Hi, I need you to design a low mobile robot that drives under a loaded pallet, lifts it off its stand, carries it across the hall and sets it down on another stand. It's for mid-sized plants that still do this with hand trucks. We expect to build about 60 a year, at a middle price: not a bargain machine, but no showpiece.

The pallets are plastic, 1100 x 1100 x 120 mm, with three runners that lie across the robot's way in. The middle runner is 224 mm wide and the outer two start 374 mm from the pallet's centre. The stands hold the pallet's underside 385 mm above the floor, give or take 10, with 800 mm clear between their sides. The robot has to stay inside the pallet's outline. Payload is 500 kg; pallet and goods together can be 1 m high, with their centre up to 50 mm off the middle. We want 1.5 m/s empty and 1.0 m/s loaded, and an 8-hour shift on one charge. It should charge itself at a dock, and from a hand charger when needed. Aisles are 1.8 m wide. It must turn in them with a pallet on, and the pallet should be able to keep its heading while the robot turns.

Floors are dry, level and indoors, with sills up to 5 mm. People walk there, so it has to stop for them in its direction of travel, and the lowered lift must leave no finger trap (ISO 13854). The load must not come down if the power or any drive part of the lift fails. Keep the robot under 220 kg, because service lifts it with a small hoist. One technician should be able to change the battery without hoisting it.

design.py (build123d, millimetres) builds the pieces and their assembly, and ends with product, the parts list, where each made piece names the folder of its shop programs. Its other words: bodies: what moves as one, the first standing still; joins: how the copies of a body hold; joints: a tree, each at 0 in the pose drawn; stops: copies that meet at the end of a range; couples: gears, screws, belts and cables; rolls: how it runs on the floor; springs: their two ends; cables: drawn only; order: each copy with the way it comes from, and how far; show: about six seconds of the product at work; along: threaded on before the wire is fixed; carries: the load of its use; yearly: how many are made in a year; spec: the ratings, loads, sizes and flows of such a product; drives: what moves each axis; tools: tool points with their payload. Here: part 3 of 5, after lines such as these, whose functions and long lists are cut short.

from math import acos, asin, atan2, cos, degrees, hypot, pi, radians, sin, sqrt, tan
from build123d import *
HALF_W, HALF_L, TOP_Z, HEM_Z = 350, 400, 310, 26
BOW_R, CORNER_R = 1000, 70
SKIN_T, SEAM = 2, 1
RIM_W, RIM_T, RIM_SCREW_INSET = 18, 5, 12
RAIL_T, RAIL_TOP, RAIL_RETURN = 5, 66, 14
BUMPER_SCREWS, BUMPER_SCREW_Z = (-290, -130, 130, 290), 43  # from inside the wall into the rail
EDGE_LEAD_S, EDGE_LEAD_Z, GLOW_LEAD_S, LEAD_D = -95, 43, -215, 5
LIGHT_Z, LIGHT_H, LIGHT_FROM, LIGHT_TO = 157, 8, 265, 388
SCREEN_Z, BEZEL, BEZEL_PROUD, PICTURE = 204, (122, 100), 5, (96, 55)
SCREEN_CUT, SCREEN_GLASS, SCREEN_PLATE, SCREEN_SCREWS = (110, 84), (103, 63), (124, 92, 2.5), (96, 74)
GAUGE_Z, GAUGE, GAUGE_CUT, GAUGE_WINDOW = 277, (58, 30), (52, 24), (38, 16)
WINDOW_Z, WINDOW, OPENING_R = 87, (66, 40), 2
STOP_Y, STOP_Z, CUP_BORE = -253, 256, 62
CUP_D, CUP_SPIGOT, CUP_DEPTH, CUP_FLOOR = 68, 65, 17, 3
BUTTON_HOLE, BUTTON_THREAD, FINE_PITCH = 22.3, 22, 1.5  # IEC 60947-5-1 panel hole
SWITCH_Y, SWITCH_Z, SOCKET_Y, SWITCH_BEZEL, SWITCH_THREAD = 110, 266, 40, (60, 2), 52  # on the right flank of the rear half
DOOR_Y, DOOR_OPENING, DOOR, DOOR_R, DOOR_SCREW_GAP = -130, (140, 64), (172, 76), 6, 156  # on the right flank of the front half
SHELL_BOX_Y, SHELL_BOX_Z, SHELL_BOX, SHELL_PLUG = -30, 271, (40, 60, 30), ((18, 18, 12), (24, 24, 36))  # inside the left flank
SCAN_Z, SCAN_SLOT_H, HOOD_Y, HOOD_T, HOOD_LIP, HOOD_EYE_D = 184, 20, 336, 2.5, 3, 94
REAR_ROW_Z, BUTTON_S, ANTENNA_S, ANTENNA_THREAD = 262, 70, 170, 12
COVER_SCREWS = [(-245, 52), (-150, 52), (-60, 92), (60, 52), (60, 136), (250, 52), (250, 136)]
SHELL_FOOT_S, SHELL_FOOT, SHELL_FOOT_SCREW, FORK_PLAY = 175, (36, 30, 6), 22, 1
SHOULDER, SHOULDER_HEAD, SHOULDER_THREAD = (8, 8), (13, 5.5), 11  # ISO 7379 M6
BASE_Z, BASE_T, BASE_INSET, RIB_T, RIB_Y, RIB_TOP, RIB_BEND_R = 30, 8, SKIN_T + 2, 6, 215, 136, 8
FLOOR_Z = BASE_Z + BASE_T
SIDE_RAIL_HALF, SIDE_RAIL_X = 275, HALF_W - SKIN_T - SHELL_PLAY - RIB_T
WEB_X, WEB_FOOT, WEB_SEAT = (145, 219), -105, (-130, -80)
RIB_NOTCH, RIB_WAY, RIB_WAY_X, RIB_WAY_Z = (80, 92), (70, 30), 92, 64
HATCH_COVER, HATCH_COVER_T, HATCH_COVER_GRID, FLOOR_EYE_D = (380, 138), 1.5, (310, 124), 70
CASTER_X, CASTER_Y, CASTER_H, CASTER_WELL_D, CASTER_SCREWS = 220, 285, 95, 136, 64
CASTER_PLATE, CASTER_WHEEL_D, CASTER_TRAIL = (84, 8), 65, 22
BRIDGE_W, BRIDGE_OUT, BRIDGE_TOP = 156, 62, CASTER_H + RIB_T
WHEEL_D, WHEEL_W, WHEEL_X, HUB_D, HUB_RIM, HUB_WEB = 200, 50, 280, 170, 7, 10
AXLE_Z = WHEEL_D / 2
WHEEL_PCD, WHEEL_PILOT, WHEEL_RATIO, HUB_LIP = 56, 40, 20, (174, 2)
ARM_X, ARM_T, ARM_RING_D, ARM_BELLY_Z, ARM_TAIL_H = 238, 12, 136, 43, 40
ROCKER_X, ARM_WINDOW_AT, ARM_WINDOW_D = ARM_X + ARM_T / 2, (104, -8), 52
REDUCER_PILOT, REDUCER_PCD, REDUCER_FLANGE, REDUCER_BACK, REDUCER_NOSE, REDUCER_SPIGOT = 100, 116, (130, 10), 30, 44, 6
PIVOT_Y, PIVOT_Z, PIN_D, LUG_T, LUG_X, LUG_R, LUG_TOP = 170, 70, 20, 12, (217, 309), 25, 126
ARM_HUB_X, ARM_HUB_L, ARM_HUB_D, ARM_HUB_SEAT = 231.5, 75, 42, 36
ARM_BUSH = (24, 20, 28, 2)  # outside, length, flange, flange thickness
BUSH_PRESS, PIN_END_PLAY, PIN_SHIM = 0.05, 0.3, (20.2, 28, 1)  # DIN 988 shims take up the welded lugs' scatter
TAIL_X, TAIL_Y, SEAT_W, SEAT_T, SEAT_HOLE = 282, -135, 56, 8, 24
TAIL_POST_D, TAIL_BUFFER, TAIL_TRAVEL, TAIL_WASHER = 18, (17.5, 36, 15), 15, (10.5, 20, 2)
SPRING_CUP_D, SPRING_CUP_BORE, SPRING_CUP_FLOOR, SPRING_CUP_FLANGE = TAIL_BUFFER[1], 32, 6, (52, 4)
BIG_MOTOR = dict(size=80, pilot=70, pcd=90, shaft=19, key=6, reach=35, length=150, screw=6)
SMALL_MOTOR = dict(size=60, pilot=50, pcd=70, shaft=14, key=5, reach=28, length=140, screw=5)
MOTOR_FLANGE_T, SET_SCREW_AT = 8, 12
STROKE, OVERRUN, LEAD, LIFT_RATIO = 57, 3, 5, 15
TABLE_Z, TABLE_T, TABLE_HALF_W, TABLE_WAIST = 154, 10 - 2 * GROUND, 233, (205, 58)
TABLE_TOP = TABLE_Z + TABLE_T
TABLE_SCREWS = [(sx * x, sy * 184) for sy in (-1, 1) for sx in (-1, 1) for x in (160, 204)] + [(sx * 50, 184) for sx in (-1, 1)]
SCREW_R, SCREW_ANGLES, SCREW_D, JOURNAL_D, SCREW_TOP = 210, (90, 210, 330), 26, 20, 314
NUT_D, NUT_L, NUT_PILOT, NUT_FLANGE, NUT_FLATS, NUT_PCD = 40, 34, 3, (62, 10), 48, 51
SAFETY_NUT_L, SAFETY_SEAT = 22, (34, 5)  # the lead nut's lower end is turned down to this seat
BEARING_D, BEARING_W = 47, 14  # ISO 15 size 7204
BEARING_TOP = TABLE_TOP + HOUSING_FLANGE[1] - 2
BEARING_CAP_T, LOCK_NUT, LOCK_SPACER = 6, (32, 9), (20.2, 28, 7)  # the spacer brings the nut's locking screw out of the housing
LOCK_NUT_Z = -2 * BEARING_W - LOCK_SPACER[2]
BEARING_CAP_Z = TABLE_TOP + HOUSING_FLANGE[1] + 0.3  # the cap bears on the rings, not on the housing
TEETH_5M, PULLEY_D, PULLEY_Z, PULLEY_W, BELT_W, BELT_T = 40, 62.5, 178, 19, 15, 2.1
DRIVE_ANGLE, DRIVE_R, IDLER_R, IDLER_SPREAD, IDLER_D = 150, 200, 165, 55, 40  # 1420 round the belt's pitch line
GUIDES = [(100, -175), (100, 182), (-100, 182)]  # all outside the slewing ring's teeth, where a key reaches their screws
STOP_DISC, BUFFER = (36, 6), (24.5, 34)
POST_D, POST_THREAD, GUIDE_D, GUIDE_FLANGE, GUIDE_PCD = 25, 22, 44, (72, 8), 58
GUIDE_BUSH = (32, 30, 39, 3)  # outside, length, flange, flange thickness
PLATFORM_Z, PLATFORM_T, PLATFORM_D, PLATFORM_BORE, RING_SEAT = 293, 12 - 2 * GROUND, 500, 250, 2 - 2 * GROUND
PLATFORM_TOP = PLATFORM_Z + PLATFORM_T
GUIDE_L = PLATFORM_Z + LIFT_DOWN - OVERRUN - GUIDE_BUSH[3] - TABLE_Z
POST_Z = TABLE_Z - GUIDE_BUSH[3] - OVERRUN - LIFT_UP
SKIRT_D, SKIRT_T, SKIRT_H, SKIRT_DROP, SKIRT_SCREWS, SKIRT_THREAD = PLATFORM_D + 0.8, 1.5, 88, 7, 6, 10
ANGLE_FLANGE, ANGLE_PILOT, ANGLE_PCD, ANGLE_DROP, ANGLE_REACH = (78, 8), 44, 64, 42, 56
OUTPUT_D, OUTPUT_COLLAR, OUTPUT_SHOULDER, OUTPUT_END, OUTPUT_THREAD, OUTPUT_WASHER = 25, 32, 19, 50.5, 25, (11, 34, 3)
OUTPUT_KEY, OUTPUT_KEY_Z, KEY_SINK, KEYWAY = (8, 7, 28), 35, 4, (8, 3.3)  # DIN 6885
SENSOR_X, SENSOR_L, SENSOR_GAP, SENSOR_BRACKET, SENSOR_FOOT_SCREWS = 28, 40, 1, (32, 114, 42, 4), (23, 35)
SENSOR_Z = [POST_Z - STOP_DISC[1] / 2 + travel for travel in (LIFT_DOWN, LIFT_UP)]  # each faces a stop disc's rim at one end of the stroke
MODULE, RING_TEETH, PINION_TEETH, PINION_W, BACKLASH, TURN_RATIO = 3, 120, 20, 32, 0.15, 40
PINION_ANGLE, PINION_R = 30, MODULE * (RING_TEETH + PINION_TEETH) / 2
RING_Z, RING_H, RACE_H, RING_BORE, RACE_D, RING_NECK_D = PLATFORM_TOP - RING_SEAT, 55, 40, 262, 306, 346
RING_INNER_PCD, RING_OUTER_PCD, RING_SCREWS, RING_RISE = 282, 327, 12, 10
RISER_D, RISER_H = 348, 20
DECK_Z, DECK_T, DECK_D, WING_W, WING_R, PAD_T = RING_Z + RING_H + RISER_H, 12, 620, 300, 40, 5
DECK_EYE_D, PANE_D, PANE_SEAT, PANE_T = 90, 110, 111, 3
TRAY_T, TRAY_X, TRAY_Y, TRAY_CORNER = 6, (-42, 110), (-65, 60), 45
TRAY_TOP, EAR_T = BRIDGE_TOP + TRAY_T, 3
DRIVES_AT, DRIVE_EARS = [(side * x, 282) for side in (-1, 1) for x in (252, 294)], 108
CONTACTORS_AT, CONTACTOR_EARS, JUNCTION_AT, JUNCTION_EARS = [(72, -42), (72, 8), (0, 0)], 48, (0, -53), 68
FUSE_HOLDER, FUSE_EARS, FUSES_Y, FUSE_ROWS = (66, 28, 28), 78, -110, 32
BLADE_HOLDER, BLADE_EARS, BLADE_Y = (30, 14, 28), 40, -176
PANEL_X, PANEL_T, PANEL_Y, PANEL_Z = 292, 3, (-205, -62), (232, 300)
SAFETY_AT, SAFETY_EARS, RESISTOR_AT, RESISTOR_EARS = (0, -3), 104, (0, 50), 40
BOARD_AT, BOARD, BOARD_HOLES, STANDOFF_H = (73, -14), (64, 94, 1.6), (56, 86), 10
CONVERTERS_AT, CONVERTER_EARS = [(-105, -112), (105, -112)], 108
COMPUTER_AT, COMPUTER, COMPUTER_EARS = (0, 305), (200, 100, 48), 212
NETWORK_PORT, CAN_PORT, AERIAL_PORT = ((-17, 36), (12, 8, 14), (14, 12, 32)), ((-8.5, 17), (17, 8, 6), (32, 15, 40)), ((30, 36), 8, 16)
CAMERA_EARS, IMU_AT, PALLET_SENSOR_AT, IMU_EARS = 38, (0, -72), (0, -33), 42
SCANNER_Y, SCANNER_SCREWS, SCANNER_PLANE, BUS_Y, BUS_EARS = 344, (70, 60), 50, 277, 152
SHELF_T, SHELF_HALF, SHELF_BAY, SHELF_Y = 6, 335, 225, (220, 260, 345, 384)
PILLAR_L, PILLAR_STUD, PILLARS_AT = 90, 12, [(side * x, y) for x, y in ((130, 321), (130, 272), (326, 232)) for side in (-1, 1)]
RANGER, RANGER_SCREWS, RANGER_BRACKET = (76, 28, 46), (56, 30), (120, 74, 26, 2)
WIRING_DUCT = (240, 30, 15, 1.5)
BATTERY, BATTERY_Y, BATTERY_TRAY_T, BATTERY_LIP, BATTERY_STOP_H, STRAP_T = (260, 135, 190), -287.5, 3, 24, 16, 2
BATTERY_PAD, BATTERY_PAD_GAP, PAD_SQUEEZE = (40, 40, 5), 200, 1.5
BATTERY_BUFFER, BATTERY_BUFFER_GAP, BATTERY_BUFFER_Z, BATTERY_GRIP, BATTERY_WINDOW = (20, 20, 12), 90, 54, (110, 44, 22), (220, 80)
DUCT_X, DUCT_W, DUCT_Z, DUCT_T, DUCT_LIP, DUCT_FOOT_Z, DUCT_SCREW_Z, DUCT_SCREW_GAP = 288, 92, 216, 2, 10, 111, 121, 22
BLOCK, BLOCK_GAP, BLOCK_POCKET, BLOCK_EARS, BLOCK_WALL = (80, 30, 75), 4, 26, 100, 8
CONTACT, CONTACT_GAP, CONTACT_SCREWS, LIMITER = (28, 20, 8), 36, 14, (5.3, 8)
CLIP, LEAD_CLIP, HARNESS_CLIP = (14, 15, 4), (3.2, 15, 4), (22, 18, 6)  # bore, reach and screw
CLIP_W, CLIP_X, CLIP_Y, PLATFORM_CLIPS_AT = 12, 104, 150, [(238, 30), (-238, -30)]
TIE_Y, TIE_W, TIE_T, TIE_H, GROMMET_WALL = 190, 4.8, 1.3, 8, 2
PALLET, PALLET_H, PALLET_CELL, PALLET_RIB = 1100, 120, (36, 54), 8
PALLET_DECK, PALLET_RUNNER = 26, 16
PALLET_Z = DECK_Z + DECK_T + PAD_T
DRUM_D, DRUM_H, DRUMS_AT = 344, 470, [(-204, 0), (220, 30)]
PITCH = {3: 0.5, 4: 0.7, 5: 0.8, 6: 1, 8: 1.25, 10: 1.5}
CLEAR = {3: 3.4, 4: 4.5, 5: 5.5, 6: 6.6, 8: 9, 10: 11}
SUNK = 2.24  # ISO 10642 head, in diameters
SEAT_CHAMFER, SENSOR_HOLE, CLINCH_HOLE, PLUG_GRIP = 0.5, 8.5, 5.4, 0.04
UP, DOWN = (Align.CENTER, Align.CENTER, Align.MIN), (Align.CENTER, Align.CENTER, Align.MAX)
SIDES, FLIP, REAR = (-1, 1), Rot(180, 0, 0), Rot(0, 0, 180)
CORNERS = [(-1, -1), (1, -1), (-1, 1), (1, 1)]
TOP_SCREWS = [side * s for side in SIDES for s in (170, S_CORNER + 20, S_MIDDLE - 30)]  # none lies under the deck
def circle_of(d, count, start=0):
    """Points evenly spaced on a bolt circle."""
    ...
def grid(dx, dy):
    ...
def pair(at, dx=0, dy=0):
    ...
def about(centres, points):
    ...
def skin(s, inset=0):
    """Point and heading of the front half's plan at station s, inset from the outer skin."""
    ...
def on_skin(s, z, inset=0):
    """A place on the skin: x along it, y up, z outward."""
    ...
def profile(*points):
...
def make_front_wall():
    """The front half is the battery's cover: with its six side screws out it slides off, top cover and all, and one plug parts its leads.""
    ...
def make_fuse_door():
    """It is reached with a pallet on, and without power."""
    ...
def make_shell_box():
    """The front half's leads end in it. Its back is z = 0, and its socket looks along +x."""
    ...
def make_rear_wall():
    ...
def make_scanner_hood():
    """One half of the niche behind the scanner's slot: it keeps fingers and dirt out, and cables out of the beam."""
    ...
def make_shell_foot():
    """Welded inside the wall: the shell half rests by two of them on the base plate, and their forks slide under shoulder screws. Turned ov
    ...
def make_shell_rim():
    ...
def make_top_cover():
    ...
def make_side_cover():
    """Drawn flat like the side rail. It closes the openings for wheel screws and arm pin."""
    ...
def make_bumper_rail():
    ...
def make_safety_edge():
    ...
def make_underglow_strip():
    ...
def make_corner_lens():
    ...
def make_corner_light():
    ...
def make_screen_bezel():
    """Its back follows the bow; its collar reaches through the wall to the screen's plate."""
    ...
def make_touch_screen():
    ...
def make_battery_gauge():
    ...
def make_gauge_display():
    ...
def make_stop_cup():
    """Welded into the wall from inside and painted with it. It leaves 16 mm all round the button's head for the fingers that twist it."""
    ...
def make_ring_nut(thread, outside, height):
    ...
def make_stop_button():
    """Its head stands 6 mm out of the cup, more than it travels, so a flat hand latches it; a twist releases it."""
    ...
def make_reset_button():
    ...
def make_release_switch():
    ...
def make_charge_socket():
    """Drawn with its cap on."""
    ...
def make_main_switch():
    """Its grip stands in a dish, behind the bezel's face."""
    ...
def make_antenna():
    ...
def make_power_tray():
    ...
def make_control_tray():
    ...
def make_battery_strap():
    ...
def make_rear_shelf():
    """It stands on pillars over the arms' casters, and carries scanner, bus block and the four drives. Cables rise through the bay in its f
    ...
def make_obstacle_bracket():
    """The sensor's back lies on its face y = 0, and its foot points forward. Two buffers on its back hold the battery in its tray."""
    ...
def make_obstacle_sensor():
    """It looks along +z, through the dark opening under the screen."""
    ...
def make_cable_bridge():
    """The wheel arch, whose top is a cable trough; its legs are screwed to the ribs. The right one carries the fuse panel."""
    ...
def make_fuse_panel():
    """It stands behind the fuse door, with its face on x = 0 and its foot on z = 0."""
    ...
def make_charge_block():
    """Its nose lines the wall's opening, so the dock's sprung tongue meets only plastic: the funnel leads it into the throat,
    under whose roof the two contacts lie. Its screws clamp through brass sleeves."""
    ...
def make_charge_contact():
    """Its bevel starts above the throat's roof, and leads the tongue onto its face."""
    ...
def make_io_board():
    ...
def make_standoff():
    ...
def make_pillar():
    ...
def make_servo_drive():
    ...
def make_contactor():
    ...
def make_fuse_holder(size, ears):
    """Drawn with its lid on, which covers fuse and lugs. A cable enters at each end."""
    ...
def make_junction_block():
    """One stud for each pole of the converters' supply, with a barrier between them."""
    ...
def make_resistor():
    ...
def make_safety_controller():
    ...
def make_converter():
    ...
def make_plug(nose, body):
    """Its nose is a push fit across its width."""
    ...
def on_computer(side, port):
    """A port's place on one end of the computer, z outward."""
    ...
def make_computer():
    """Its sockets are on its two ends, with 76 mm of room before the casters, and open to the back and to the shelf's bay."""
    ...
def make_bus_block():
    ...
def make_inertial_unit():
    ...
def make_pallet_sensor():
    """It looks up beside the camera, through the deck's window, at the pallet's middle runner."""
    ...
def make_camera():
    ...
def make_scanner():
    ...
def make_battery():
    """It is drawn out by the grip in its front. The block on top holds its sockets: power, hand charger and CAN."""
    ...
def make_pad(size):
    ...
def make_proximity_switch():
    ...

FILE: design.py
def make_cable_clip(bore, reach, screw):
    """Its screw stands on the origin."""
    outside = bore + EAR_T
    with BuildPart() as clip:
        with BuildSketch(Plane.XZ):
            with Locations((-6, 0)):
                Rectangle(reach + 6, EAR_T, align=(Align.MIN, Align.MIN))
            with Locations((reach, outside / 2)):
                Circle(outside / 2 - 0.1)
                Circle(bore / 2, mode=Mode.SUBTRACT)
        extrude(amount=CLIP_W / 2, both=True)
        Hole(CLEAR[screw] / 2)
    return clip.part


def make_wiring_duct():
    """Drawn with its lid on. It takes the thin cables across the battery."""
    length, width, height, t = WIRING_DUCT
    with BuildPart() as duct:
        Box(length, width, height, align=UP)
        with Locations((0, 0, t)):
            Box(length, width - 2 * t, height - 2 * t, align=UP, mode=Mode.SUBTRACT)
    return duct.part


def make_cable_tie():
    """It goes round a cable bridge and the cables on it."""
    with BuildPart() as tie:
        with BuildSketch(Plane.XZ), Locations((0, (TIE_H - DUCT_T) / 2)):
            RectangleRounded(DUCT_W + 2 * TIE_T, DUCT_T + TIE_H + 2 * TIE_T, TIE_T)
            Rectangle(DUCT_W, DUCT_T + TIE_H, mode=Mode.SUBTRACT)
        extrude(amount=TIE_W / 2, both=True)
        with Locations((0, 0, TIE_H)):
            Box(7, 8, 6, align=UP)
    return tie.part


def make_rib_grommet():
    length, width = RIB_WAY
    with BuildPart() as grommet:
        for grow, reach in ((8, GROMMET_WALL), (0.6, -RIB_T - GROMMET_WALL)):
            with BuildSketch():
                SlotOverall(length + grow, width + grow)
                SlotOverall(length - 2 * GROMMET_WALL, width - 2 * GROMMET_WALL, mode=Mode.SUBTRACT)
            extrude(amount=reach)
    return grommet.part


def make_lead_grommet():
    with BuildPart() as grommet:
        Cylinder(4, 1.5, align=UP)
        Cylinder(LEAD_D / 2 + 0.15, SKIN_T + RAIL_T - 0.5, align=DOWN)
        Hole(3.2 / 2)
    return grommet.part


# ---------------------------------------------------------------- load


def make_pallet():
    """Grid deck, nine blocks and three runners along x."""
    (cell_x, cell_y), rib = PALLET_CELL, PALLET_RIB
    middle, fork_x, fork_y = 3 * cell_x + rib / 2, 11 * cell_x - rib / 2, 7 * cell_y - rib / 2
    solid = lambda x, y: abs(x) < cell_x and abs(y) > 9 * cell_y or abs(y) < cell_y and abs(x) > 13 * cell_x
    cells = [p for p in GridLocations(cell_x, cell_y, 30, 20).local_locations if not solid(p.position.X, p.position.Y)]
    cell = Wire.make_rect(cell_x - rib, cell_y - rib)
    with BuildPart() as pallet:
        Box(PALLET, PALLET, PALLET_H - PALLET_DECK, align=UP)
        with Locations(*pair((0, 0), dy=middle + fork_y)):
            Box(PALLET, fork_y - middle, PALLET_H, align=UP, mode=Mode.SUBTRACT)
        with Locations(*[(side * (middle + fork_x) / 2, 0, PALLET_RUNNER) for side in SIDES]):
            Box(fork_x - middle, PALLET, PALLET_H, align=UP, mode=Mode.SUBTRACT)
        deck = Face(Wire.make_rect(PALLET, PALLET), [place * cell for place in cells])
        extrude(Pos(0, 0, PALLET_H) * deck, PALLET_DECK, dir=(0, 0, -1), clean=False)
    return pallet.part


def make_drum():
    d, h = DRUM_D, DRUM_H
    with BuildPart() as drum:
        revolve(profile((0, 0), (d + 8, 0), (d + 8, 14), (d, 18), (d, h - 92), (d + 7, h - 92), (d + 7, h - 50), (d + 14, h - 50), (d + 14, h), (0, h)), Axis.Z)
        fillet(rims(drum, d + 14, h), 4)
    return drum.part


# ---------------------------------------------------------------- fasteners


def socket(af, top, depth):
    with BuildPart() as key:
        with BuildSketch(Plane.XY.offset(top)):
            RegularPolygon(af / 2, 6, major_radius=False)
        extrude(amount=-depth)
    return key.part


def make_cap_screw(d, length):
    head, af = {3: (5.5, 2.5), 4: (7, 3), 5: (8.5, 4), 6: (10, 5), 8: (13, 6), 10: (16, 8)}[d]
    with BuildPart() as screw:
        Cylinder(head / 2, d, align=UP)
        Cylinder(d / 2, length, align=DOWN)
        add(socket(af, d, 0.55 * d), mode=Mode.SUBTRACT)
    return screw.part


def make_button_screw(d, length):
    head, af = {4: (7.6, 2.5), 5: (9.5, 3), 6: (10.5, 4), 8: (14, 5), 10: (17.5, 6)}[d]
    with BuildPart() as screw:
        revolve(profile((0, -length), (d, -length), (d, 0), (head, 0), (head, 0.08 * d), (0.9 * head, 0.22 * d), (0.8 * d, 0.55 * d), (0, 0.55 * d)), Axis.Z)
        add(socket(af, 0.55 * d, 0.33 * d), mode=Mode.SUBTRACT)
    return screw.part


def make_sunk_screw(d, length):
    with BuildPart() as screw:
        revolve(profile((0, -length), (d, -length), (d, -(SUNK - 1) * d / 2), (SUNK * d, 0), (0, 0)), Axis.Z)
        add(socket({5: 3, 8: 5}[d], 0, 0.4 * d), mode=Mode.SUBTRACT)
    return screw.part


def make_hex_screw(d, length):
    af, height = {10: (16, 6.4)}[d]
    with BuildPart() as screw:
        with BuildSketch():
            RegularPolygon(af / 2, 6, major_radius=False)
        extrude(amount=height)
        Cylinder(d / 2, length, align=DOWN)
    return screw.part


def make_shoulder_screw():
    """Its shoulder stands on z = 0."""
    (d, length), (head, height) = SHOULDER, SHOULDER_HEAD
    with BuildPart() as screw:
        revolve(profile((0, -SHOULDER_THREAD), (6, -SHOULDER_THREAD), (6, 0), (d, 0), (d, length), (head, length), (head, length + height), (0, length + height)), Axis.Z)
        add(socket(4, length + height, 3), mode=Mode.SUBTRACT)
    return screw.part


def make_clinch_nut():
    with BuildPart() as nut:
        revolve(profile((4, -0.9), (CLINCH_HOLE, -0.9), (CLINCH_HOLE, 0), (7.9, 0), (7.9, 2), (4, 2)), Axis.Z)
    return nut.part


def make_set_screw():
    with BuildPart() as screw:
        Cylinder(4 / 2, 4, align=DOWN)
    return screw.part


def make_tapping_screw():
    with BuildPart() as screw:
        revolve(profile((0, -9.5), (0.6, -9.5), (2.9, -7.2), (2.9, 0), (5.5, 0), (5.5, 1.4), (3.6, 2.4), (0, 2.4)), Axis.Z)
    return screw.part


def make_nut(d, af, height):
    with BuildPart() as nut:
        with BuildSketch():
            RegularPolygon(af / 2, 6, major_radius=False)
        extrude(amount=height)
        Hole(d / 2)
    return nut.part


def make_insert_nut(d):
    af, hexagon, collar, height = {10: (16, 8.4, 15, 11.4)}[d]
    with BuildPart() as nut:
        add(make_nut(d, af, hexagon))
        Cylinder(collar / 2, height, align=UP)
        chamfer(rims(nut, collar, height), 1)
        Hole(d / 2)
    return nut.part


def make_washer(bore, outside, thickness):
    with BuildPart() as washer:
        Cylinder(outside / 2, thickness, align=UP)
        Hole(bore / 2)
    return washer.part


# ---------------------------------------------------------------- places


def at(points, z, turn=Pos()):
    return [Pos(x, y, z) * turn for x, y in points]


def across(side, x, y=0, z=AXLE_Z):
    """A place on an axis across the robot: z outward on that side, x towards the rear."""
    return Plane((side * x, y, z), (0, 1, 0), (side, 0, 0)).location


def upright(x):
    """The place of a plate that is drawn flat and stands along the robot's side."""
    return Plane.YZ.offset(x).location


def on_tray(corner, points, z=TRAY_TOP, turn=Pos()):
    return at([(corner[0] * (CASTER_X + x), corner[1] * (CASTER_Y + y)) for x, y in points], z, turn)


def tray_place(corner):
    return Plane((corner[0] * CASTER_X, corner[1] * CASTER_Y, TRAY_TOP - TRAY_T / 2), (corner[0], 0, 0), (0, 0, corner[0] * corner[1])).location


def behind_bow(d):
    """How deep a flat nut of this diameter sits behind the bowed skin."""
    return BOW_R - sqrt((BOW_R - SKIN_T) ** 2 - (d / 2) ** 2)


CONTROL, POWER = CORNERS[:2]
ENDS, ALONG = (Pos(), REAR), Rot(0, 0, 90)
AXLES = [across(side, ARM_X) for side in SIDES]
WHEEL_MOTORS = [axle * Pos(0, 0, -REDUCER_BACK) for axle in AXLES]
SCREW_PLACES = [Pos(*p, BEARING_TOP) * Rot(0, 0, angle) for p, angle in zip(SCREWS_AT, SCREW_ANGLES)]
LIFT_DRIVE, TURN_DRIVE = Pos(*DRIVE_AT, TABLE_Z), Pos(*PINION_AT, PLATFORM_Z) * ALONG
INLET = Plane((ANGLE_REACH, 0, -ANGLE_DROP), (0, 1, 0), (-1, 0, 0)).location
SMALL_MOTORS = [LIFT_DRIVE * INLET, TURN_DRIVE * INLET * Rot(0, 0, 180)]
OUTPUTS = [LIFT_DRIVE, Pos(*PINION_AT, PLATFORM_Z) * Rot(0, 0, PINION_ANGLE + 180 / PINION_TEETH)]
LIGHTS = [end * Pos(0, 0, LIGHT_Z) * Rot(0, turn, 0) for end in ENDS for turn in (180, 0)]
SCREEN, GAUGE_PLACE = on_skin(0, SCREEN_Z), on_skin(0, GAUGE_Z)
CUPS = [on_skin(side * side_station(STOP_Y), STOP_Z) for side in SIDES] + [REAR * on_skin(0, REAR_ROW_Z, behind_bow(CUP_D) - SKIN_T)]
SWITCH, CHARGE_SOCKET = (REAR * on_skin(-side_station(y), SWITCH_Z) for y in (SWITCH_Y, SOCKET_Y))
RESET, RELEASE = (REAR * on_skin(side * BUTTON_S, REAR_ROW_Z) for side in SIDES)
SHELL_FEET = [end * Pos(0, 0, FLOOR_Z + SHELL_FOOT[2] / 2) * Rot(0, turn, 0) for end in ENDS for turn in (180, 0)]
SHELL_BOX_PLACE = on_skin(-side_station(SHELL_BOX_Y), SHELL_BOX_Z, SKIN_T)
SHELL_SOCKET = Plane((SHELL_BOX[0] / 2, (SHELL_PLUG[1][1] - SHELL_BOX[1]) / 2 + 2, -SHELL_BOX[2] / 2), (0, 0, -1), (1, 0, 0)).location
PANEL = upright(PANEL_X)
CLINCH_NUTS = [*[upright(PANEL_X - PANEL_T) * place for place in at(FUSE_SCREWS, 0, FLIP)], *at(PANEL_SCREWS, DUCT_Z - DUCT_T, FLIP), *[upright(HALF_W - SKIN_T) * place for place in at(DOOR_SCREWS, 0, FLIP)]]
COMPUTER_PLACE = Pos(*COMPUTER_AT, FLOOR_Z)
NETWORK_PLUGS, CAN_PLUGS, AERIAL_PLUGS = ([COMPUTER_PLACE * on_computer(side, port) for side in SIDES] for port in (NETWORK_PORT, CAN_PORT, AERIAL_PORT))
RANGER_PLACE = Pos(0, RANGER_Y, WINDOW_Z) * Rot(90, 0, 0)
PLATFORM_CLIPS = [Pos(x, y, PLATFORM_Z) * ENDS[x > 0] * FLIP for x, y in PLATFORM_CLIPS_AT]
ANTENNAS = [REAR * on_skin(side * ANTENNA_S, REAR_ROW_Z) for side in SIDES]
LIMITS = [across(1, *BRACKET_AT, z) for z in SENSOR_Z]
HOME = Pos(*HOME_AT, PLATFORM_TOP)
BOARD_PLACE = on_tray(CONTROL, [BOARD_AT], TRAY_TOP + STANDOFF_H)[0]
POST_TOPS = at(PILLARS_AT[:2], SHELF_Z + PILLAR_L, ALONG)
LIMITERS = at(CONTACT_SCREWS_AT, BLOCK_TOP - BLOCK_WALL) + at(BLOCK_SCREWS, FLOOR_Z)

if __name__ == "__main__":
    web, side_rail, bridge, lug = make_table_web(), make_side_rail(), make_caster_bridge(), make_pivot_lug()
    caster_plate, fork, caster_wheels, caster_pad = make_caster_plate(), make_caster_fork(), make_caster_wheels(), make_caster_pad()
    arm, arm_hub, seat, pin, circlip = make_suspension_arm(), make_arm_hub(), make_tail_seat(), make_arm_pin(), make_circlip()
    arm_bush, guide_bush, shim = make_bush(PIN_D, *ARM_BUSH), make_bush(POST_D, *GUIDE_BUSH), make_washer(*PIN_SHIM)
    tail_post, tail_buffer, pillar, hood, shell_foot = make_tail_post(), make_washer(*TAIL_BUFFER), make_pillar(), make_scanner_hood(), make_shell_foot()
    tail_spring, spring_cup, tail_screw, tail_washer, tail_nut = make_tail_spring(), make_spring_cup(), make_hex_screw(10, 160), make_washer(*TAIL_WASHER), make_insert_nut(10)
    reducer, sun, carrier = make_wheel_reducer(), make_reducer_input(32, REDUCER_BACK + 11.5, **BIG_MOTOR), make_wheel_reducer_output()
    big_motor, big_rotor, wheel_hub, tyre = make_motor(**BIG_MOTOR), make_rotor(**BIG_MOTOR), make_wheel_hub(), make_tyre()
    small_motor, small_rotor = make_motor(**SMALL_MOTOR), make_rotor(**SMALL_MOTOR)
    angle_case, angle_input, angle_output = make_angle_reducer(), make_reducer_input(24, ANGLE_REACH - 19.5, **SMALL_MOTOR), make_angle_reducer_output()
    housing, bearing_cap, outer_ring, inner_ring = make_screw_housing(), make_bearing_cap(), make_bearing_outer(), make_bearing_inner()
    lead_screw, lead_nut, safety_nut, lock_nut, lock_spacer = make_lead_screw(), make_lead_nut(), make_safety_nut(), make_lock_nut(), make_washer(*LOCK_SPACER)
    pulley, screw_key, output_key = make_pulley(JOURNAL_D, (6, 2.8), 30, PULLEY_Z - BEARING_TOP, 0), make_key(6, 6, 20), make_key(*OUTPUT_KEY)
    stud, idler_sleeve, roller, idler_washer = make_idler_stud(), make_idler_sleeve(), make_idler_roller(), make_washer(6.6, 22, 2)
    guide, post, end_washer, stop_disc = make_guide_housing(), make_guide_post(), make_washer(*OUTPUT_WASHER), make_stop_disc()
    buffer, grub, limiter, washer = make_washer(*BUFFER, OVERRUN), make_set_screw(), make_washer(*LIMITER, BLOCK_WALL), make_washer(5.3, 10, 1)
    clip, tie, rib_grommet, lead_grommet, battery_pad = make_cable_clip(*CLIP), make_cable_tie(), make_rib_grommet(), make_lead_grommet(), make_pad(BATTERY_PAD)
    camera, proximity, converter, drive, contactor = make_camera(), make_proximity_switch(), make_converter(), make_servo_drive(), make_contactor()
    cable_bridge, contact, standoff, harness_clip = make_cable_bridge(), make_charge_contact(), make_standoff(), make_cable_clip(*HARNESS_CLIP)
    rim, top_cover, side_cover, rail, edge = make_shell_rim(), make_top_cover(), make_side_cover(), make_bumper_rail(), make_safety_edge()
    glow, lens, light, cup, button, antenna = make_underglow_strip(), make_corner_lens(), make_corner_light(), make_stop_cup(), make_stop_button(), make_antenna()
    fuse_holder, battery_buffer, clinch_nut, shoulder_screw = make_fuse_holder(FUSE_HOLDER, FUSE_EARS), make_pad(BATTERY_BUFFER), make_clinch_nut(), make_shoulder_screw()
    network_plug, can_plug = make_plug(*NETWORK_PORT[1:]), make_plug(*CAN_PORT[1:])
    button_nut, antenna_nut = make_ring_nut(BUTTON_THREAD, 30, 6), make_ring_nut(ANTENNA_THREAD, 20, 5)
    sensor_nut, tapping, drum = make_nut(8, 13, 4), make_tapping_screw(), make_drum()
    cap = {size: make_cap_screw(*size) for size in [(3, 6), (3, 8), (4, 8), (5, 8), (5, 12), (5, 16), (6, 16), (6, 20), (6, 45), (8, 20), (8, 50), (10, 20)]}
    dome = {size: make_button_screw(*size) for size in [(4, 6), (4, 8), (5, 8), (5, 10), (6, 16), (6, 20), (8, 20), (10, 25)]}
    sunk = {size: make_sunk_screw(*size) for size in [(5, 20), (8, 45)]}
    assembly = Compound(children=[
        Pos(0, 0, BASE_Z) * make_base_plate(),  # Base plate-1
        Pos(0, 0, BASE_Z - HATCH_COVER_T) * make_hatch_cover(),  # Hatch cover-1
        *[place * dome[4, 8] for place in at(HATCH_SCREWS, BASE_Z - HATCH_COVER_T, FLIP)],  # Hatch screw
        Pos(0, BATTERY_Y, FLOOR_Z) * make_battery_tray(),  # Battery tray-1
        REAR * Pos(0, RIB_Y, FLOOR_Z) * make_cross_rib(),  # Cross rib-1
        Pos(0, RIB_Y, FLOOR_Z) * make_rear_rib(),  # Rear rib-1
        *[Pos(side * x - RIB_T / 2, 0, FLOOR_Z) * ALONG * web for side in SIDES for x in WEB_X],  # Table web
        *[upright(x) * side_rail for x in (-SIDE_RAIL_X - RIB_T, SIDE_RAIL_X)],  # Side rail
        *[Pos(x, y, FLOOR_Z) * REAR * bridge for x, y in CASTERS_AT[:2]],  # Caster bridge
        *[upright(side * (x + LUG_T / 2) - LUG_T / 2) * Pos(PIVOT_Y, PIVOT_Z) * lug for side in SIDES for x in LUG_X],  # Pivot lug
        *[place * caster_plate for place in at(CASTERS_AT, CASTER_H)],  # Caster plate
        *[place * fork for place in at(CASTERS_AT, CASTER_H)],  # Caster fork
        *[across(1, x, y - CASTER_TRAIL, CASTER_WHEEL_D / 2) * caster_wheels for x, y in CASTERS_AT],  # Caster wheels
        *[place * dome[8, 20] for place in at(about(CASTERS_AT, grid(CASTER_SCREWS, CASTER_SCREWS)), TRAY_TOP)],  # Caster screw
        tray_place(CONTROL) * make_control_tray(),  # Control tray-1
        tray_place(POWER) * make_power_tray(),  # Power tray-1
        *[upright(side * ROCKER_X - ARM_T / 2) * Pos(0, AXLE_Z) * arm for side in SIDES],  # Suspension arm
        *[place * caster_pad for place in at(CASTERS_AT[2:], CASTER_H)],  # Caster pad
        *[across(side, ARM_HUB_X, PIVOT_Y, PIVOT_Z) * arm_hub for side in SIDES],  # Arm hub
        *[Pos(side * (ARM_X + ARM_T), TAIL_Y, AXLE_Z - SEAT_T / 2) * ENDS[side < 0] * seat for side in SIDES],  # Tail seat
        *[across(side, ARM_HUB_X, PIVOT_Y, PIVOT_Z) * end * arm_bush for side in SIDES for end in (FLIP, Pos(0, 0, ARM_HUB_L))],  # Arm bush
        *[across(side, LUG_X[1] + LUG_T, PIVOT_Y, PIVOT_Z) * FLIP * pin for side in SIDES],  # Arm pin
        *[across(side, LUG_X[0], PIVOT_Y, PIVOT_Z) * FLIP * shim for side in SIDES],  # Pin shim
        *[across(side, LUG_X[1] + LUG_T - PIN_GRIP, PIVOT_Y, PIVOT_Z) * FLIP * circlip for side in SIDES],  # Circlip
        *[place * tail_post for place in at(TAIL_POSTS_AT, FLOOR_Z)],  # Tail post
        *[place * tail_buffer for z in (DROOP_Z - TAIL_BUFFER[2], BUMP_Z) for place in at(TAIL_POSTS_AT, z)],  # Tail buffer
        *[place * tail_spring for place in at(TAIL_POSTS_AT, SPRING_Z)],  # Tail spring
        *[place * spring_cup for place in at(TAIL_POSTS_AT, TAIL_POST_TOP)],  # Spring cup
        *[place * tail_screw for place in at(TAIL_POSTS_AT, BASE_Z, FLIP)],  # Tail screw
        *[place * tail_washer for place in at(TAIL_POSTS_AT, TAIL_POST_TOP + SPRING_CUP_FLOOR)],  # Tail washer
        *[place * tail_nut for place in at(TAIL_POSTS_AT, TAIL_POST_TOP + SPRING_CUP_FLOOR + TAIL_WASHER[2])],  # Tail nut
        *[axle * reducer for axle in AXLES],  # Wheel reducer
        *[place * sun for place in WHEEL_MOTORS],  # Wheel reducer input
        *[axle * carrier for axle in AXLES],  # Wheel reducer output
        *[axle * place * cap[6, 20] for axle in AXLES for place in at(circle_of(REDUCER_PCD, 6), -REDUCER_FLANGE[1], FLIP)],  # Wheel reducer screw
        *[place * big_motor for place in WHEEL_MOTORS],  # Wheel motor
        *[place * big_rotor for place in WHEEL_MOTORS],  # Wheel rotor
        *[motor * place * cap[6, 20] for motor in WHEEL_MOTORS for place in at(circle_of(BIG_MOTOR["pcd"], 4, 45), -MOTOR_FLANGE_T, FLIP)],  # Wheel motor screw
        *[across(side, WHEEL_X - WHEEL_W / 2) * wheel_hub for side in SIDES],  # Wheel hub
        *[across(side, WHEEL_X - WHEEL_W / 2) * tyre for side in SIDES],  # Tyre
        *[axle * place * cap[8, 20] for axle in AXLES for place in at(circle_of(WHEEL_PCD, 6), REDUCER_NOSE + HUB_WEB)],  # Wheel screw
        Pos(0, 0, TABLE_Z) * make_lift_table(),  # Lift table-1

        *[place * dome[6, 16] for place in at(TABLE_SCREWS, TABLE_TOP)],  # Table screw
        *[place * housing for place in at(SCREWS_AT, TABLE_TOP)],  # Screw housing
        *[place * Pos(0, 0, -k * BEARING_W) * outer_ring for place in SCREW_PLACES for k in (2, 1)],  # Bearing outer ring
        *[place * Pos(0, 0, -k * BEARING_W) * inner_ring for place in SCREW_PLACES for k in (2, 1)],  # Bearing inner ring
        *[place * bearing_cap for place in at(SCREWS_AT, BEARING_CAP_Z)],  # Bearing cap
        *[place * sunk[5, 20] for place in at(HOUSING_SCREWS_AT, BEARING_CAP_Z + BEARING_CAP_T)],  # Bearing cap screw
        *[place * lead_screw for place in SCREW_PLACES],  # Lead screw
        *[place * Pos(0, 0, PLATFORM_Z - BEARING_TOP) * lead_nut for place in SCREW_PLACES],  # Lead nut
        *[place * Pos(0, 0, PLATFORM_Z - BEARING_TOP - NUT_L + SAFETY_SEAT[1]) * safety_nut for place in SCREW_PLACES],  # Safety nut
        *[place * Pos(JOURNAL_D / 2 - 3.5, 0, 15) * screw_key for place in SCREW_PLACES],  # Screw key
        *[place * Pos(0, 0, PULLEY_Z - BEARING_TOP) * pulley for place in SCREW_PLACES],  # Screw pulley
        *[place * Pos(0, 0, LOCK_NUT_Z) * lock_spacer for place in SCREW_PLACES],  # Lock nut spacer
        *[place * Pos(0, 0, LOCK_NUT_Z) * lock_nut for place in SCREW_PLACES],  # Lock nut
        LIFT_DRIVE * angle_case,  # Lift reducer-1
        SMALL_MOTORS[0] * angle_input,  # Lift reducer input-1
        OUTPUTS[0] * angle_output,  # Lift reducer output-1
        SMALL_MOTORS[0] * small_motor,  # Lift motor-1
        SMALL_MOTORS[0] * small_rotor,  # Lift rotor-1
        TURN_DRIVE * angle_case,  # Turntable reducer-1
        SMALL_MOTORS[1] * angle_input,  # Turntable reducer input-1
        OUTPUTS[1] * angle_output,  # Turntable reducer output-1
        SMALL_MOTORS[1] * small_motor,  # Turntable motor-1
        SMALL_MOTORS[1] * small_rotor,  # Turntable rotor-1
        *[motor * place * cap[5, 16] for motor in SMALL_MOTORS for place in at(circle_of(SMALL_MOTOR["pcd"], 4, 45), -MOTOR_FLANGE_T, FLIP)],  # Motor screw
        *[place * set_screw(motor["shaft"]) * grub for places, motor in ((WHEEL_MOTORS, BIG_MOTOR), (SMALL_MOTORS, SMALL_MOTOR)) for place in places],  # Hub set screw
        *[case * place * dome[6, 20] for case, t in ((LIFT_DRIVE, TABLE_T), (TURN_DRIVE, PLATFORM_T)) for place in at(ANGLE_SCREWS, t)],  # Reducer screw
        *[place * Pos(OUTPUT_D / 2 - KEY_SINK, 0, OUTPUT_KEY_Z) * output_key for place in OUTPUTS],  # Output key
        *[place * Pos(0, 0, OUTPUT_SHOULDER + PINION_W) * end_washer for place in OUTPUTS],  # Output washer
        *[place * Pos(0, 0, OUTPUT_SHOULDER + PINION_W + OUTPUT_WASHER[2]) * dome[10, 25] for place in OUTPUTS],  # Output screw
        Pos(*DRIVE_AT, PULLEY_Z) * make_pulley(OUTPUT_D, KEYWAY, 40, PULLEY_Z - TABLE_Z - OUTPUT_SHOULDER, TABLE_Z + OUTPUT_SHOULDER + PINION_W - PULLEY_Z - PULLEY_W),  # Drive pulley-1
        *[place * stud for place in at(IDLERS_AT, TABLE_TOP, Rot(0, 0, DRIVE_ANGLE - 90))],  # Idler stud
        *[place * idler_sleeve for place in at(IDLERS_AT, PULLEY_Z - 1)],  # Idler sleeve
        *[place * roller for place in at(IDLERS_AT, PULLEY_Z - 1)],  # Idler roller
        *[place * idler_washer for place in at(STUD_SCREWS_AT, PULLEY_Z + PULLEY_W + 1)],  # Idler washer
        *[place * cap[6, 45] for place in at(STUD_SCREWS_AT, PULLEY_Z + PULLEY_W + 3)],  # Idler screw
        Pos(0, 0, PULLEY_Z + (PULLEY_W - BELT_W) / 2) * make_belt(),  # Belt-1
        *[place * guide for place in at(GUIDES, TABLE_TOP)],  # Guide housing
        *[place * cap[6, 16] for place in at(GUIDE_SCREWS_AT, TABLE_TOP + GUIDE_FLANGE[1])],  # Guide screw
        *[place * guide_bush for place in at(GUIDES, TABLE_Z + GUIDE_L) + at(GUIDES, TABLE_Z, FLIP)],  # Guide bush
        *[place * post for place in at(GUIDES, POST_Z)],  # Guide post
        *[place * buffer for z in (PLATFORM_Z - OVERRUN, POST_Z) for place in at(GUIDES, z)],  # Buffer
        *[place * stop_disc for place in at(GUIDES, POST_Z, FLIP)],  # Stop disc
        *[place * cap[10, 20] for place in at(GUIDES, POST_Z - STOP_DISC[1], FLIP)],  # Stop screw
        Pos(0, 0, PLATFORM_Z) * make_lift_platform(),  # Lift platform-1
        *[place * dome[10, 25] for place in at(GUIDES, PLATFORM_TOP)],  # Post screw
        *[place * cap[6, 20] for place in at(NUT_SCREWS_AT, PLATFORM_TOP)],  # Lead nut screw
        Pos(0, 0, PLATFORM_Z - SKIRT_DROP) * make_skirt(),  # Skirt-1
        *[place * dome[4, 8] for place in round_skirt(SKIRT_D / 2 + SKIRT_T, PLATFORM_Z + PLATFORM_T / 2)],  # Skirt screw
        Pos(0, 0, RING_Z) * make_inner_race(),  # Inner race-1
        Pos(0, 0, RING_Z) * make_geared_race(),  # Geared race-1
        *[place * cap[8, 50] for place in at(circle_of(RING_INNER_PCD, RING_SCREWS), RING_Z + RACE_H)],  # Race screw
        OUTPUTS[1] * Pos(0, 0, OUTPUT_SHOULDER) * make_pinion(),  # Pinion-1
        Pos(0, 0, DECK_Z - RISER_H) * make_deck_riser(),  # Deck riser-1
        Pos(0, 0, DECK_Z) * make_deck(),  # Deck-1
        *[place * sunk[8, 45] for place in at(circle_of(RING_OUTER_PCD, RING_SCREWS), DECK_Z + DECK_T)],  # Deck screw
        Pos(0, 0, DECK_Z + DECK_T) * make_deck_pad(),  # Deck pad-1
        Pos(0, 0, DECK_Z + DECK_T - PANE_T) * make_deck_window(),  # Deck window-1
        Pos(*BRACKET_AT, FLOOR_Z) * REAR * make_sensor_bracket(),  # Sensor bracket-1
        *[place * cap[5, 12] for place in at(BRACKET_SCREWS, FLOOR_Z + SENSOR_BRACKET[3])],  # Sensor bracket screw
        *[place * Pos(0, 0, LIMIT_PROUD) * proximity for place in LIMITS],  # Limit switch
        HOME * Pos(0, 0, HOME_PROUD) * proximity,  # Home switch-1
        *[place * face * sensor_nut for place, t in zip([*LIMITS, HOME], [SENSOR_BRACKET[3]] * 2 + [PLATFORM_T]) for face in (Pos(), Pos(0, 0, -t) * FLIP)],  # Switch nut
        *[place * camera for place in (Pos(0, 0, TABLE_TOP), Pos(0, 0, TABLE_Z) * ALONG * FLIP)],  # Code camera
        Pos(*IMU_AT, TABLE_TOP) * make_inertial_unit(),  # Inertial unit-1
        Pos(*PALLET_SENSOR_AT, TABLE_TOP) * make_pallet_sensor(),  # Pallet sensor-1
        *[place * cap[3, 8] for place in at(TABLE_TOP_SCREWS, TABLE_TOP + EAR_T) + at(TABLE_UNDER_SCREWS, TABLE_Z - EAR_T, FLIP)],  # Camera screw
        Pos(*CONVERTERS_AT[0], FLOOR_Z) * ALONG * converter,  # Converter 24 V-1
        Pos(*CONVERTERS_AT[1], FLOOR_Z) * ALONG * converter,  # Converter 12 V-1
        COMPUTER_PLACE * make_computer(),  # Computer-1
        *[place * network_plug for place in NETWORK_PLUGS],  # Network plug
        *[place * can_plug for place in CAN_PLUGS],  # CAN plug
        *[place * clip for place in [Pos(x, y, FLOOR_Z) * ENDS[x < 0] for x, y in CLIPS_AT] + PLATFORM_CLIPS[:1]],  # Cable clip
        PLATFORM_CLIPS[1] * make_cable_clip(*LEAD_CLIP),  # Lead clip-1
        *[place * Pos(0, 0, EAR_T) * cap[4, 8] for place in PLATFORM_CLIPS],  # Clip screw
        *[place * cap[4, 8] for place in at(FLOOR_UNIT_SCREWS, FLOOR_Z + EAR_T)],  # Floor unit screw
        *[place * drive for place in at(DRIVES_AT, SHELF_Z, ALONG)],  # Servo drive
        *[place * contactor for place in on_tray(POWER, CONTACTORS_AT)],  # Contactor
        on_tray(POWER, [JUNCTION_AT])[0] * make_junction_block(),  # Junction block-1
        on_tray(POWER, [RESISTOR_AT])[0] * make_resistor(),  # Precharge resistor-1
        on_tray(CONTROL, [SAFETY_AT], turn=ALONG)[0] * make_safety_controller(),  # Safety controller-1
        *[place * cap[4, 8] for corner, points in zip(CORNERS, (CONTROL_TRAY_SCREWS, POWER_TRAY_SCREWS)) for place in on_tray(corner, points, TRAY_TOP + EAR_T)],  # Tray unit screw
        *[place * standoff for place in on_tray(CONTROL, STANDOFFS_AT)],  # Standoff
        BOARD_PLACE * make_io_board(),  # IO board-1
        *[BOARD_PLACE * place * cap[3, 6] for place in at(grid(*BOARD_HOLES), BOARD[2])],  # Board screw
        *[Pos(side * DUCT_X, 0, DUCT_Z) * cable_bridge for side in SIDES],  # Cable bridge
        *[end * Pos(x, RIB_Y + DUCT_T, DUCT_SCREW_Z) * Rot(-90, 0, 0) * dome[5, 8] for end in ENDS for x in DUCT_SCREWS_X],  # Cable bridge screw
        Pos(PANEL_X, 0, DUCT_Z) * make_fuse_panel(),  # Fuse panel-1
        PANEL * Pos(*FUSES_AT[0]) * fuse_holder,  # Fuse holder-1
        PANEL * Pos(*FUSES_AT[1]) * fuse_holder,  # Charge fuse holder-1
        PANEL * Pos(*BLADE_AT) * make_fuse_holder(BLADE_HOLDER, BLADE_EARS),  # Converter fuse holder-1
        *[place * cap[4, 8] for place in [PANEL * ear for ear in at(FUSE_SCREWS, EAR_T)] + at(PANEL_SCREWS, DUCT_Z + PANEL_T)],  # Fuse panel screw
        *[place * clinch_nut for place in CLINCH_NUTS],  # Clinch nut
        *[place * tie for place in at(grid(2 * DUCT_X, 2 * TIE_Y), DUCT_Z)],  # Cable tie
        *[Pos(side * RIB_WAY_X, RIB_Y - RIB_T, RIB_WAY_Z) * Rot(90, 0, 0) * rib_grommet for side in SIDES],  # Rib grommet
        *[place * lead_grommet for place in at(GLOW_LEADS, FLOOR_Z) + [end * on_skin(EDGE_LEAD_S, EDGE_LEAD_Z, SKIN_T) * FLIP for end in ENDS]],  # Lead grommet
        *[place * pillar for place in at(PILLARS_AT, FLOOR_Z) + at(PILLARS_AT[:2], SHELF_Z)],  # Pillar
        Pos(0, 0, SHELF_Z - SHELF_T) * make_rear_shelf(),  # Rear shelf-1
        *[place * harness_clip for place in POST_TOPS],  # Harness clip
        *[place * dome[6, 16] for place in at(PILLARS_AT[2:], SHELF_Z) + [top * Pos(0, 0, EAR_T) for top in POST_TOPS]],  # Pillar screw
        Pos(0, SCANNER_Y, SHELF_Z) * make_scanner(),  # Laser scanner-1
        *[place * cap[5, 12] for place in at(about([(0, SCANNER_Y)], grid(*SCANNER_SCREWS)), SHELF_Z - SHELF_T, FLIP)],  # Scanner screw
        Pos(0, BUS_Y, SHELF_Z) * make_bus_block(),  # Bus block-1
        *[place * cap[4, 8] for place in at(BUS_SCREWS + DRIVE_SCREWS, SHELF_Z + EAR_T)],  # Shelf unit screw
        Pos(0, RANGER_Y, FLOOR_Z) * make_obstacle_bracket(),  # Obstacle bracket-1
        *[place * cap[5, 8] for place in at(RANGER_FOOT_SCREWS, FLOOR_Z + RANGER_BRACKET[3])],  # Obstacle bracket screw
        RANGER_PLACE * make_obstacle_sensor(),  # Obstacle sensor-1
        *[RANGER_PLACE * place * dome[4, 8] for place in at(grid(*RANGER_SCREWS), -RANGER_BRACKET[3], FLIP)],  # Obstacle sensor screw
        *[Pos(x, RANGER_Y + RANGER_BRACKET[3], z) * Rot(90, 0, 0) * battery_buffer for x, z in pair((0, BATTERY_BUFFER_Z), dx=BATTERY_BUFFER_GAP)],  # Battery buffer
        Pos(0, BATTERY_Y, FLOOR_Z + BATTERY_TRAY_T) * make_battery(),  # Battery-1
        Pos(0, -CASTER_Y, BRIDGE_TOP) * make_battery_strap(),  # Battery strap-1
        *[place * battery_pad for place in at(pair((0, -CASTER_Y), dx=BATTERY_PAD_GAP), BRIDGE_TOP + STRAP_H - STRAP_T)],  # Battery pad
        *[place * cap[5, 8] for place in at(about([(0, -CASTER_Y)], FOOT_SCREWS), BRIDGE_TOP + STRAP_T)],  # Strap screw
        Pos(0, -CASTER_Y, BRIDGE_TOP + STRAP_H) * make_wiring_duct(),  # Wiring duct-1
        Pos(0, BLOCK_Y, FLOOR_Z) * REAR * make_charge_block(),  # Charge block-1
        *[place * contact for place in at(CONTACTS_AT, BLOCK_TOP - BLOCK_WALL - CONTACT[2])],  # Charge contact
        *[place * limiter for place in LIMITERS],  # Block sleeve
        *[place * Pos(0, 0, BLOCK_WALL) * washer for place in LIMITERS],  # Block washer
        *[place * Pos(0, 0, BLOCK_WALL + 1) * cap[5, 16] for place in LIMITERS],  # Block screw
        Pos() * make_front_wall(),  # Front wall-1
        REAR * make_rear_wall(),  # Rear wall-1
        *[REAR * Pos(0, 0, SCAN_Z) * Rot(0, turn, 0) * hood for turn in (180, 0)],  # Scanner hood
        *[place * shell_foot for place in SHELL_FEET],  # Shell foot
        *[place * shoulder_screw for place in at(SHELL_FOOT_SCREWS, FLOOR_Z)],  # Shell foot screw
        upright(HALF_W) * Pos(DOOR_Y, SWITCH_Z) * make_fuse_door(),  # Fuse door-1
        *[across(1, HALF_W + SKIN_T, y, z) * dome[4, 8] for y, z in DOOR_SCREWS],  # Fuse door screw
        SHELL_BOX_PLACE * make_shell_box(),  # Shell junction box-1
        SHELL_BOX_PLACE * SHELL_SOCKET * make_plug(*SHELL_PLUG),  # Shell plug-1
        *[end * Pos(0, 0, TOP_Z - SKIN_T - RIM_T) * rim for end in ENDS],  # Shell rim
        *[end * Pos(0, 0, TOP_Z - SKIN_T) * top_cover for end in ENDS],  # Top cover
        *[end * Pos(*skin(s, RIM_SCREW_INSET)[:2], TOP_Z) * dome[4, 8] for end in ENDS for s in TOP_SCREWS],  # Top cover screw
        *[upright(x) * side_cover for x in (-HALF_W - SKIN_T, HALF_W)],  # Side cover
        *[across(side, HALF_W + SKIN_T, y, z) * dome[5, 10] for side in SIDES for y, z in COVER_SCREWS],  # Side cover screw
        *[end * rail for end in ENDS],  # Bumper rail
        *[end * on_skin(s, BUMPER_SCREW_Z, SKIN_T) * FLIP * dome[4, 6] for end in ENDS for s in BUMPER_SCREWS],  # Bumper screw
        *[end * edge for end in ENDS],  # Safety edge
        *[end * Pos(0, 0, BASE_Z) * glow for end in ENDS],  # Underglow strip
        *[place * lens for place in LIGHTS],  # Corner lens
        *[place * light for place in LIGHTS],  # Corner light
        SCREEN * make_screen_bezel(),  # Screen bezel-1
        SCREEN * Pos(0, 0, -SCREEN_BACK) * make_touch_screen(),  # Touch screen-1
        *[SCREEN * place * tapping for place in at(grid(*SCREEN_SCREWS), -SCREEN_BACK - SCREEN_PLATE[2], FLIP)],  # Screen screw
        GAUGE_PLACE * make_battery_gauge(),  # Battery gauge-1
        GAUGE_PLACE * make_gauge_display(),  # Gauge display-1
        *[place * cup for place in CUPS],  # Stop cup
        *[place * Pos(0, 0, CUP_FLOOR - CUP_DEPTH) * button for place in CUPS],  # Emergency stop button
        SWITCH * make_main_switch(),  # Main switch-1
        SWITCH * Pos(0, 0, -SKIN_T) * make_ring_nut(SWITCH_THREAD, 61, 7),  # Main switch nut-1
        RESET * make_reset_button(),  # Reset button-1
        RELEASE * make_release_switch(),  # Brake release switch-1
        CHARGE_SOCKET * make_charge_socket(),  # Charge socket-1
        *[place * button_nut for place in [cup_place * Pos(0, 0, -CUP_DEPTH) for cup_place in CUPS] + [bow * Pos(0, 0, -behind_bow(30)) for bow in (RESET, RELEASE)] + [CHARGE_SOCKET * Pos(0, 0, -SKIN_T)]],  # Button nut
        *[place * antenna for place in ANTENNAS],  # Antenna
        *[place * Pos(0, 0, -behind_bow(20)) * antenna_nut for place in ANTENNAS],  # Antenna nut

        Pos(0, 0, PALLET_Z) * make_pallet(),  # Pallet-1
        *[place * drum for place in at(DRUMS_AT, PALLET_Z + PALLET_H)],  # Drum
    ])


# ---------------------------------------------------------------- product

STEEL, PLATE_STEEL, ALU, SHEET_ALU, TURNING = "mild steel S235", "structural steel S355", "aluminium 6061-T6", "aluminium 5052-H32", "free-cutting steel 11SMnPb30"
BLUE, FRAME_GREY, BLACK = "#3f8fc8 paint", "#34373b paint", "black plastic"
PLUS_X, MINUS_X, PLUS_Y, MINUS_Y, ABOVE, BELOW = [1, 0, 0], [-1, 0, 0], [0, 1, 0], [0, -1, 0], [0, 0, 1], [0, 0, -1]


def made(name, material, finish, **more):
    return {name: {"folder": name.lower().replace(" ", "_"), "material": material, "finish": finish, **more}}


def unit(name, finish, grams, material="steel", **more):
    return {"bought": name, "finish": finish, "grams": grams, "material": material, **more}


def thread(d, start, end, male=False, pitch=None):
    return {"male": male, "d": d, "pitch": pitch or PITCH[d], "from": list(start), "to": list(end)}


def taps(d, points, top, bottom):
    return [thread(d, (x, y, top), (x, y, bottom)) for x, y in points]


def axial(d, pitch, top, bottom, male=True):
    return [thread(d, (0, 0, top), (0, 0, bottom), male, pitch)]


def hub_tap(motor):
    return [thread(4, (0, -motor["shaft"] / 2 - 5, SET_SCREW_AT), (0, -motor["shaft"] / 2, SET_SCREW_AT))]


def angle_reducer(name, ratio):
    bought = f"right-angle hypoid gearbox size 60, {ratio}:1"
    inlet = [thread(5, (ANGLE_REACH, y, z - ANGLE_DROP), (ANGLE_REACH - 12, y, z - ANGLE_DROP)) for y, z in circle_of(SMALL_MOTOR["pcd"], 4, 45)]
    return {
        f"{name} reducer": unit(bought, "aluminium", 1000, "aluminium", threads=taps(6, ANGLE_SCREWS, 0, -14) + inlet),
        f"{name} reducer input": unit(bought, "steel", 90, threads=hub_tap(SMALL_MOTOR)),
        f"{name} reducer output": unit(bought, "steel", 700, threads=taps(10, [(0, 0)], OUTPUT_END, OUTPUT_END - OUTPUT_THREAD)),
        f"{name} motor": unit(SERVO_400, "black paint", 1350, "aluminium"),
        f"{name} rotor": unit(SERVO_400, "steel", 450),
    }


def some(name, first, last=None):
    """Copies of one piece by their numbers; one number gives all up to it."""
    first, last = (1, first) if last is None else (first, last)
    return [f"{name}-{k}" for k in range(first, last + 1)]


def lot(k, *names, **counts):
    """What belongs to unit k of several alike: one copy of each name, or so many."""
    return [f"{name}-{k}" for name in names] + [c for name, n in counts.items() for c in some(name.replace("_", " "), n * (k - 1) + 1, n * k)]


def put(copies, way=None, travel=60):
    copies = [copies] if isinstance(copies, str) else copies
    return {"put": copies, "from": list(way), "travel": travel} if way else {"put": copies}


def group(name, steps, way, travel):
    return [{"group": name, "steps": steps}, put(f"@{name}", way, travel)]


def outward(place, sense=1):
    return [sense * v for v in Plane(place).z_dir]


def hinge(name, on, moves, point, axis, **more):
    return {"name": name, "type": "hinge", "on": on, "moves": moves, "at": list(point), "axis": list(axis), **more}


def geared(follows, drive, ratio, *between):
    return {"follows": follows, "drive": drive, "ratio": ratio, "between": list(between), "unit": True}


SERVO_750 = "servo motor 48 V 750 W 2.4 N m 3000 rpm with brake of 1.5 to 1.8 N m and SIL 2 sine-cosine encoder"
SERVO_400 = "servo motor 48 V 400 W 1.27 N m 3000 rpm with 1.5 N m brake and SIL 2 multi-turn absolute encoder"
PLANETARY = f"planetary wheel reducer {WHEEL_RATIO}:1 with flange output and paired tapered bearings"
CASTER = "twin-wheel swivel castor 65 mm, 250 kg"
BEARING = "angular contact ball bearing 7204, 20 x 47 x 14, sealed"
LEAD_SCREW = "trapezoidal lead screw Tr 26 x 5, self-locking, with flanged bronze nut, safety nut, grease pocket and wipers"
IDLER = "belt idler 40 x 19 on two ball bearings"
SLEWING_RING = "four-point slewing ring bearing 262 x 366 x 55, sealed, module 3, 120 teeth, with a home pocket"
GAUGE_UNIT = "battery gauge 48 V, snap-in"
SHELL_CONNECTOR = "self-adhesive junction box with keyed 24-pole plug, for signals and Ethernet"
PROXIMITY = unit("inductive proximity switch M8 x 1, range 2 mm, 24 V", "nickel", 15, "brass", threads=axial(8, 1, 0, -SENSOR_L))

PIECES = {
    **made("Base plate", PLATE_STEEL, FRAME_GREY, threads=taps(6, BASE_THREADS[6], BASE_T, 0)), **made("Battery tray", STEEL, FRAME_GREY),
    **made("Cross rib", PLATE_STEEL, FRAME_GREY), **made("Rear rib", PLATE_STEEL, FRAME_GREY), **made("Table web", STEEL, FRAME_GREY),
    **made("Side rail", STEEL, FRAME_GREY), **made("Caster bridge", STEEL, FRAME_GREY), **made("Pivot lug", STEEL, FRAME_GREY),
    **made("Suspension arm", PLATE_STEEL, "zinc steel"), **made("Arm hub", STEEL, "zinc steel"), **made("Caster pad", PLATE_STEEL, "zinc steel"), **made("Tail seat", STEEL, "zinc steel"),
    **made("Arm pin", "alloy steel 42CrMo4", "blackened steel"), **made("Tail post", TURNING, "zinc steel"), **made("Wheel hub", "steel C45", "zinc steel"),
    **made("Tail spring", "spring steel", "blackened steel"), **made("Spring cup", ALU, "aluminium"),
    **made("Lift table", PLATE_STEEL, "zinc steel"), **made("Screw housing", "steel C45", "blackened steel"), **made("Bearing cap", "steel C45", "blackened steel"),
    **made("Idler stud", TURNING, "zinc steel"), **made("Guide housing", ALU, "aluminium"), **made("Guide post", "hardened shaft steel", "steel"),
    **made("Lift platform", STEEL, "zinc steel"), **made("Skirt", SHEET_ALU, "black paint"), **made("Sensor bracket", STEEL, "zinc steel"), **made("Stop disc", STEEL, "zinc steel"),
    **made("Pinion", "case-hardening steel 16MnCr5", "steel"), **made("Deck", ALU, "#26282b paint"), **made("Deck riser", ALU, "aluminium"),
    **made("Deck pad", "rubber NBR", "black rubber"), **made("Deck window", "acrylic", "clear"),
    **made("Control tray", ALU, "aluminium"), **made("Power tray", ALU, "aluminium"), **made("Rear shelf", ALU, "aluminium"),
    **made("Hatch cover", SHEET_ALU, "aluminium"), **made("Cable bridge", SHEET_ALU, "aluminium"), **made("Obstacle bracket", STEEL, "zinc steel"), **made("Battery strap", STEEL, "zinc steel"),
    **made("Charge block", "PA12", BLACK), **made("Charge contact", "copper", "nickel"), **made("IO board", "FR4", "green"),
    **made("Front wall", SHEET_ALU, BLUE), **made("Rear wall", SHEET_ALU, BLUE), **made("Shell rim", SHEET_ALU, BLUE), **made("Top cover", SHEET_ALU, BLUE),
    **made("Side cover", SHEET_ALU, "#6c6f76 paint"), **made("Bumper rail", SHEET_ALU, "#8c1622 paint"),
    **made("Corner lens", "resin", "#e6f4ff plastic"), **made("Screen bezel", "PA12", BLACK), **made("Scanner hood", "PA12", BLACK), **made("Shell foot", SHEET_ALU, BLUE),
    **made("Stop cup", ALU, BLUE), **made("Fuse door", SHEET_ALU, BLUE), **made("Fuse panel", SHEET_ALU, "aluminium"),
    "Caster plate": unit(CASTER, "zinc steel", 650, threads=taps(8, grid(CASTER_SCREWS, CASTER_SCREWS), 0, -CASTER_PLATE[1])),
    "Caster fork": unit(CASTER, "zinc steel", 520),
    "Caster wheels": unit(CASTER, "#b5461e plastic", 560, "polyurethane on steel"),
    "Arm bush": unit("flanged sintered bronze bush 20 x 24 x 20", "bronze", 22, "sintered bronze"),
    "Guide bush": unit("flanged sintered bronze bush 25 x 32 x 30", "bronze", 75, "sintered bronze"),
    "Circlip": unit("circlip DIN 471 20 x 1.2", "blackened steel", 2, "spring steel", flexible=True),
    "Pin shim": unit("shim ring DIN 988 20 x 28 x 1", "steel", 2),
    "Tail buffer": unit("polyurethane buffer ring 17.5 x 36 x 15, 90 Shore A", "#d9a520 rubber", 14, "rubber"),
    "Tail screw": {"bought": "ISO4017 M10x160"},  # threaded to the head; its nut locks it
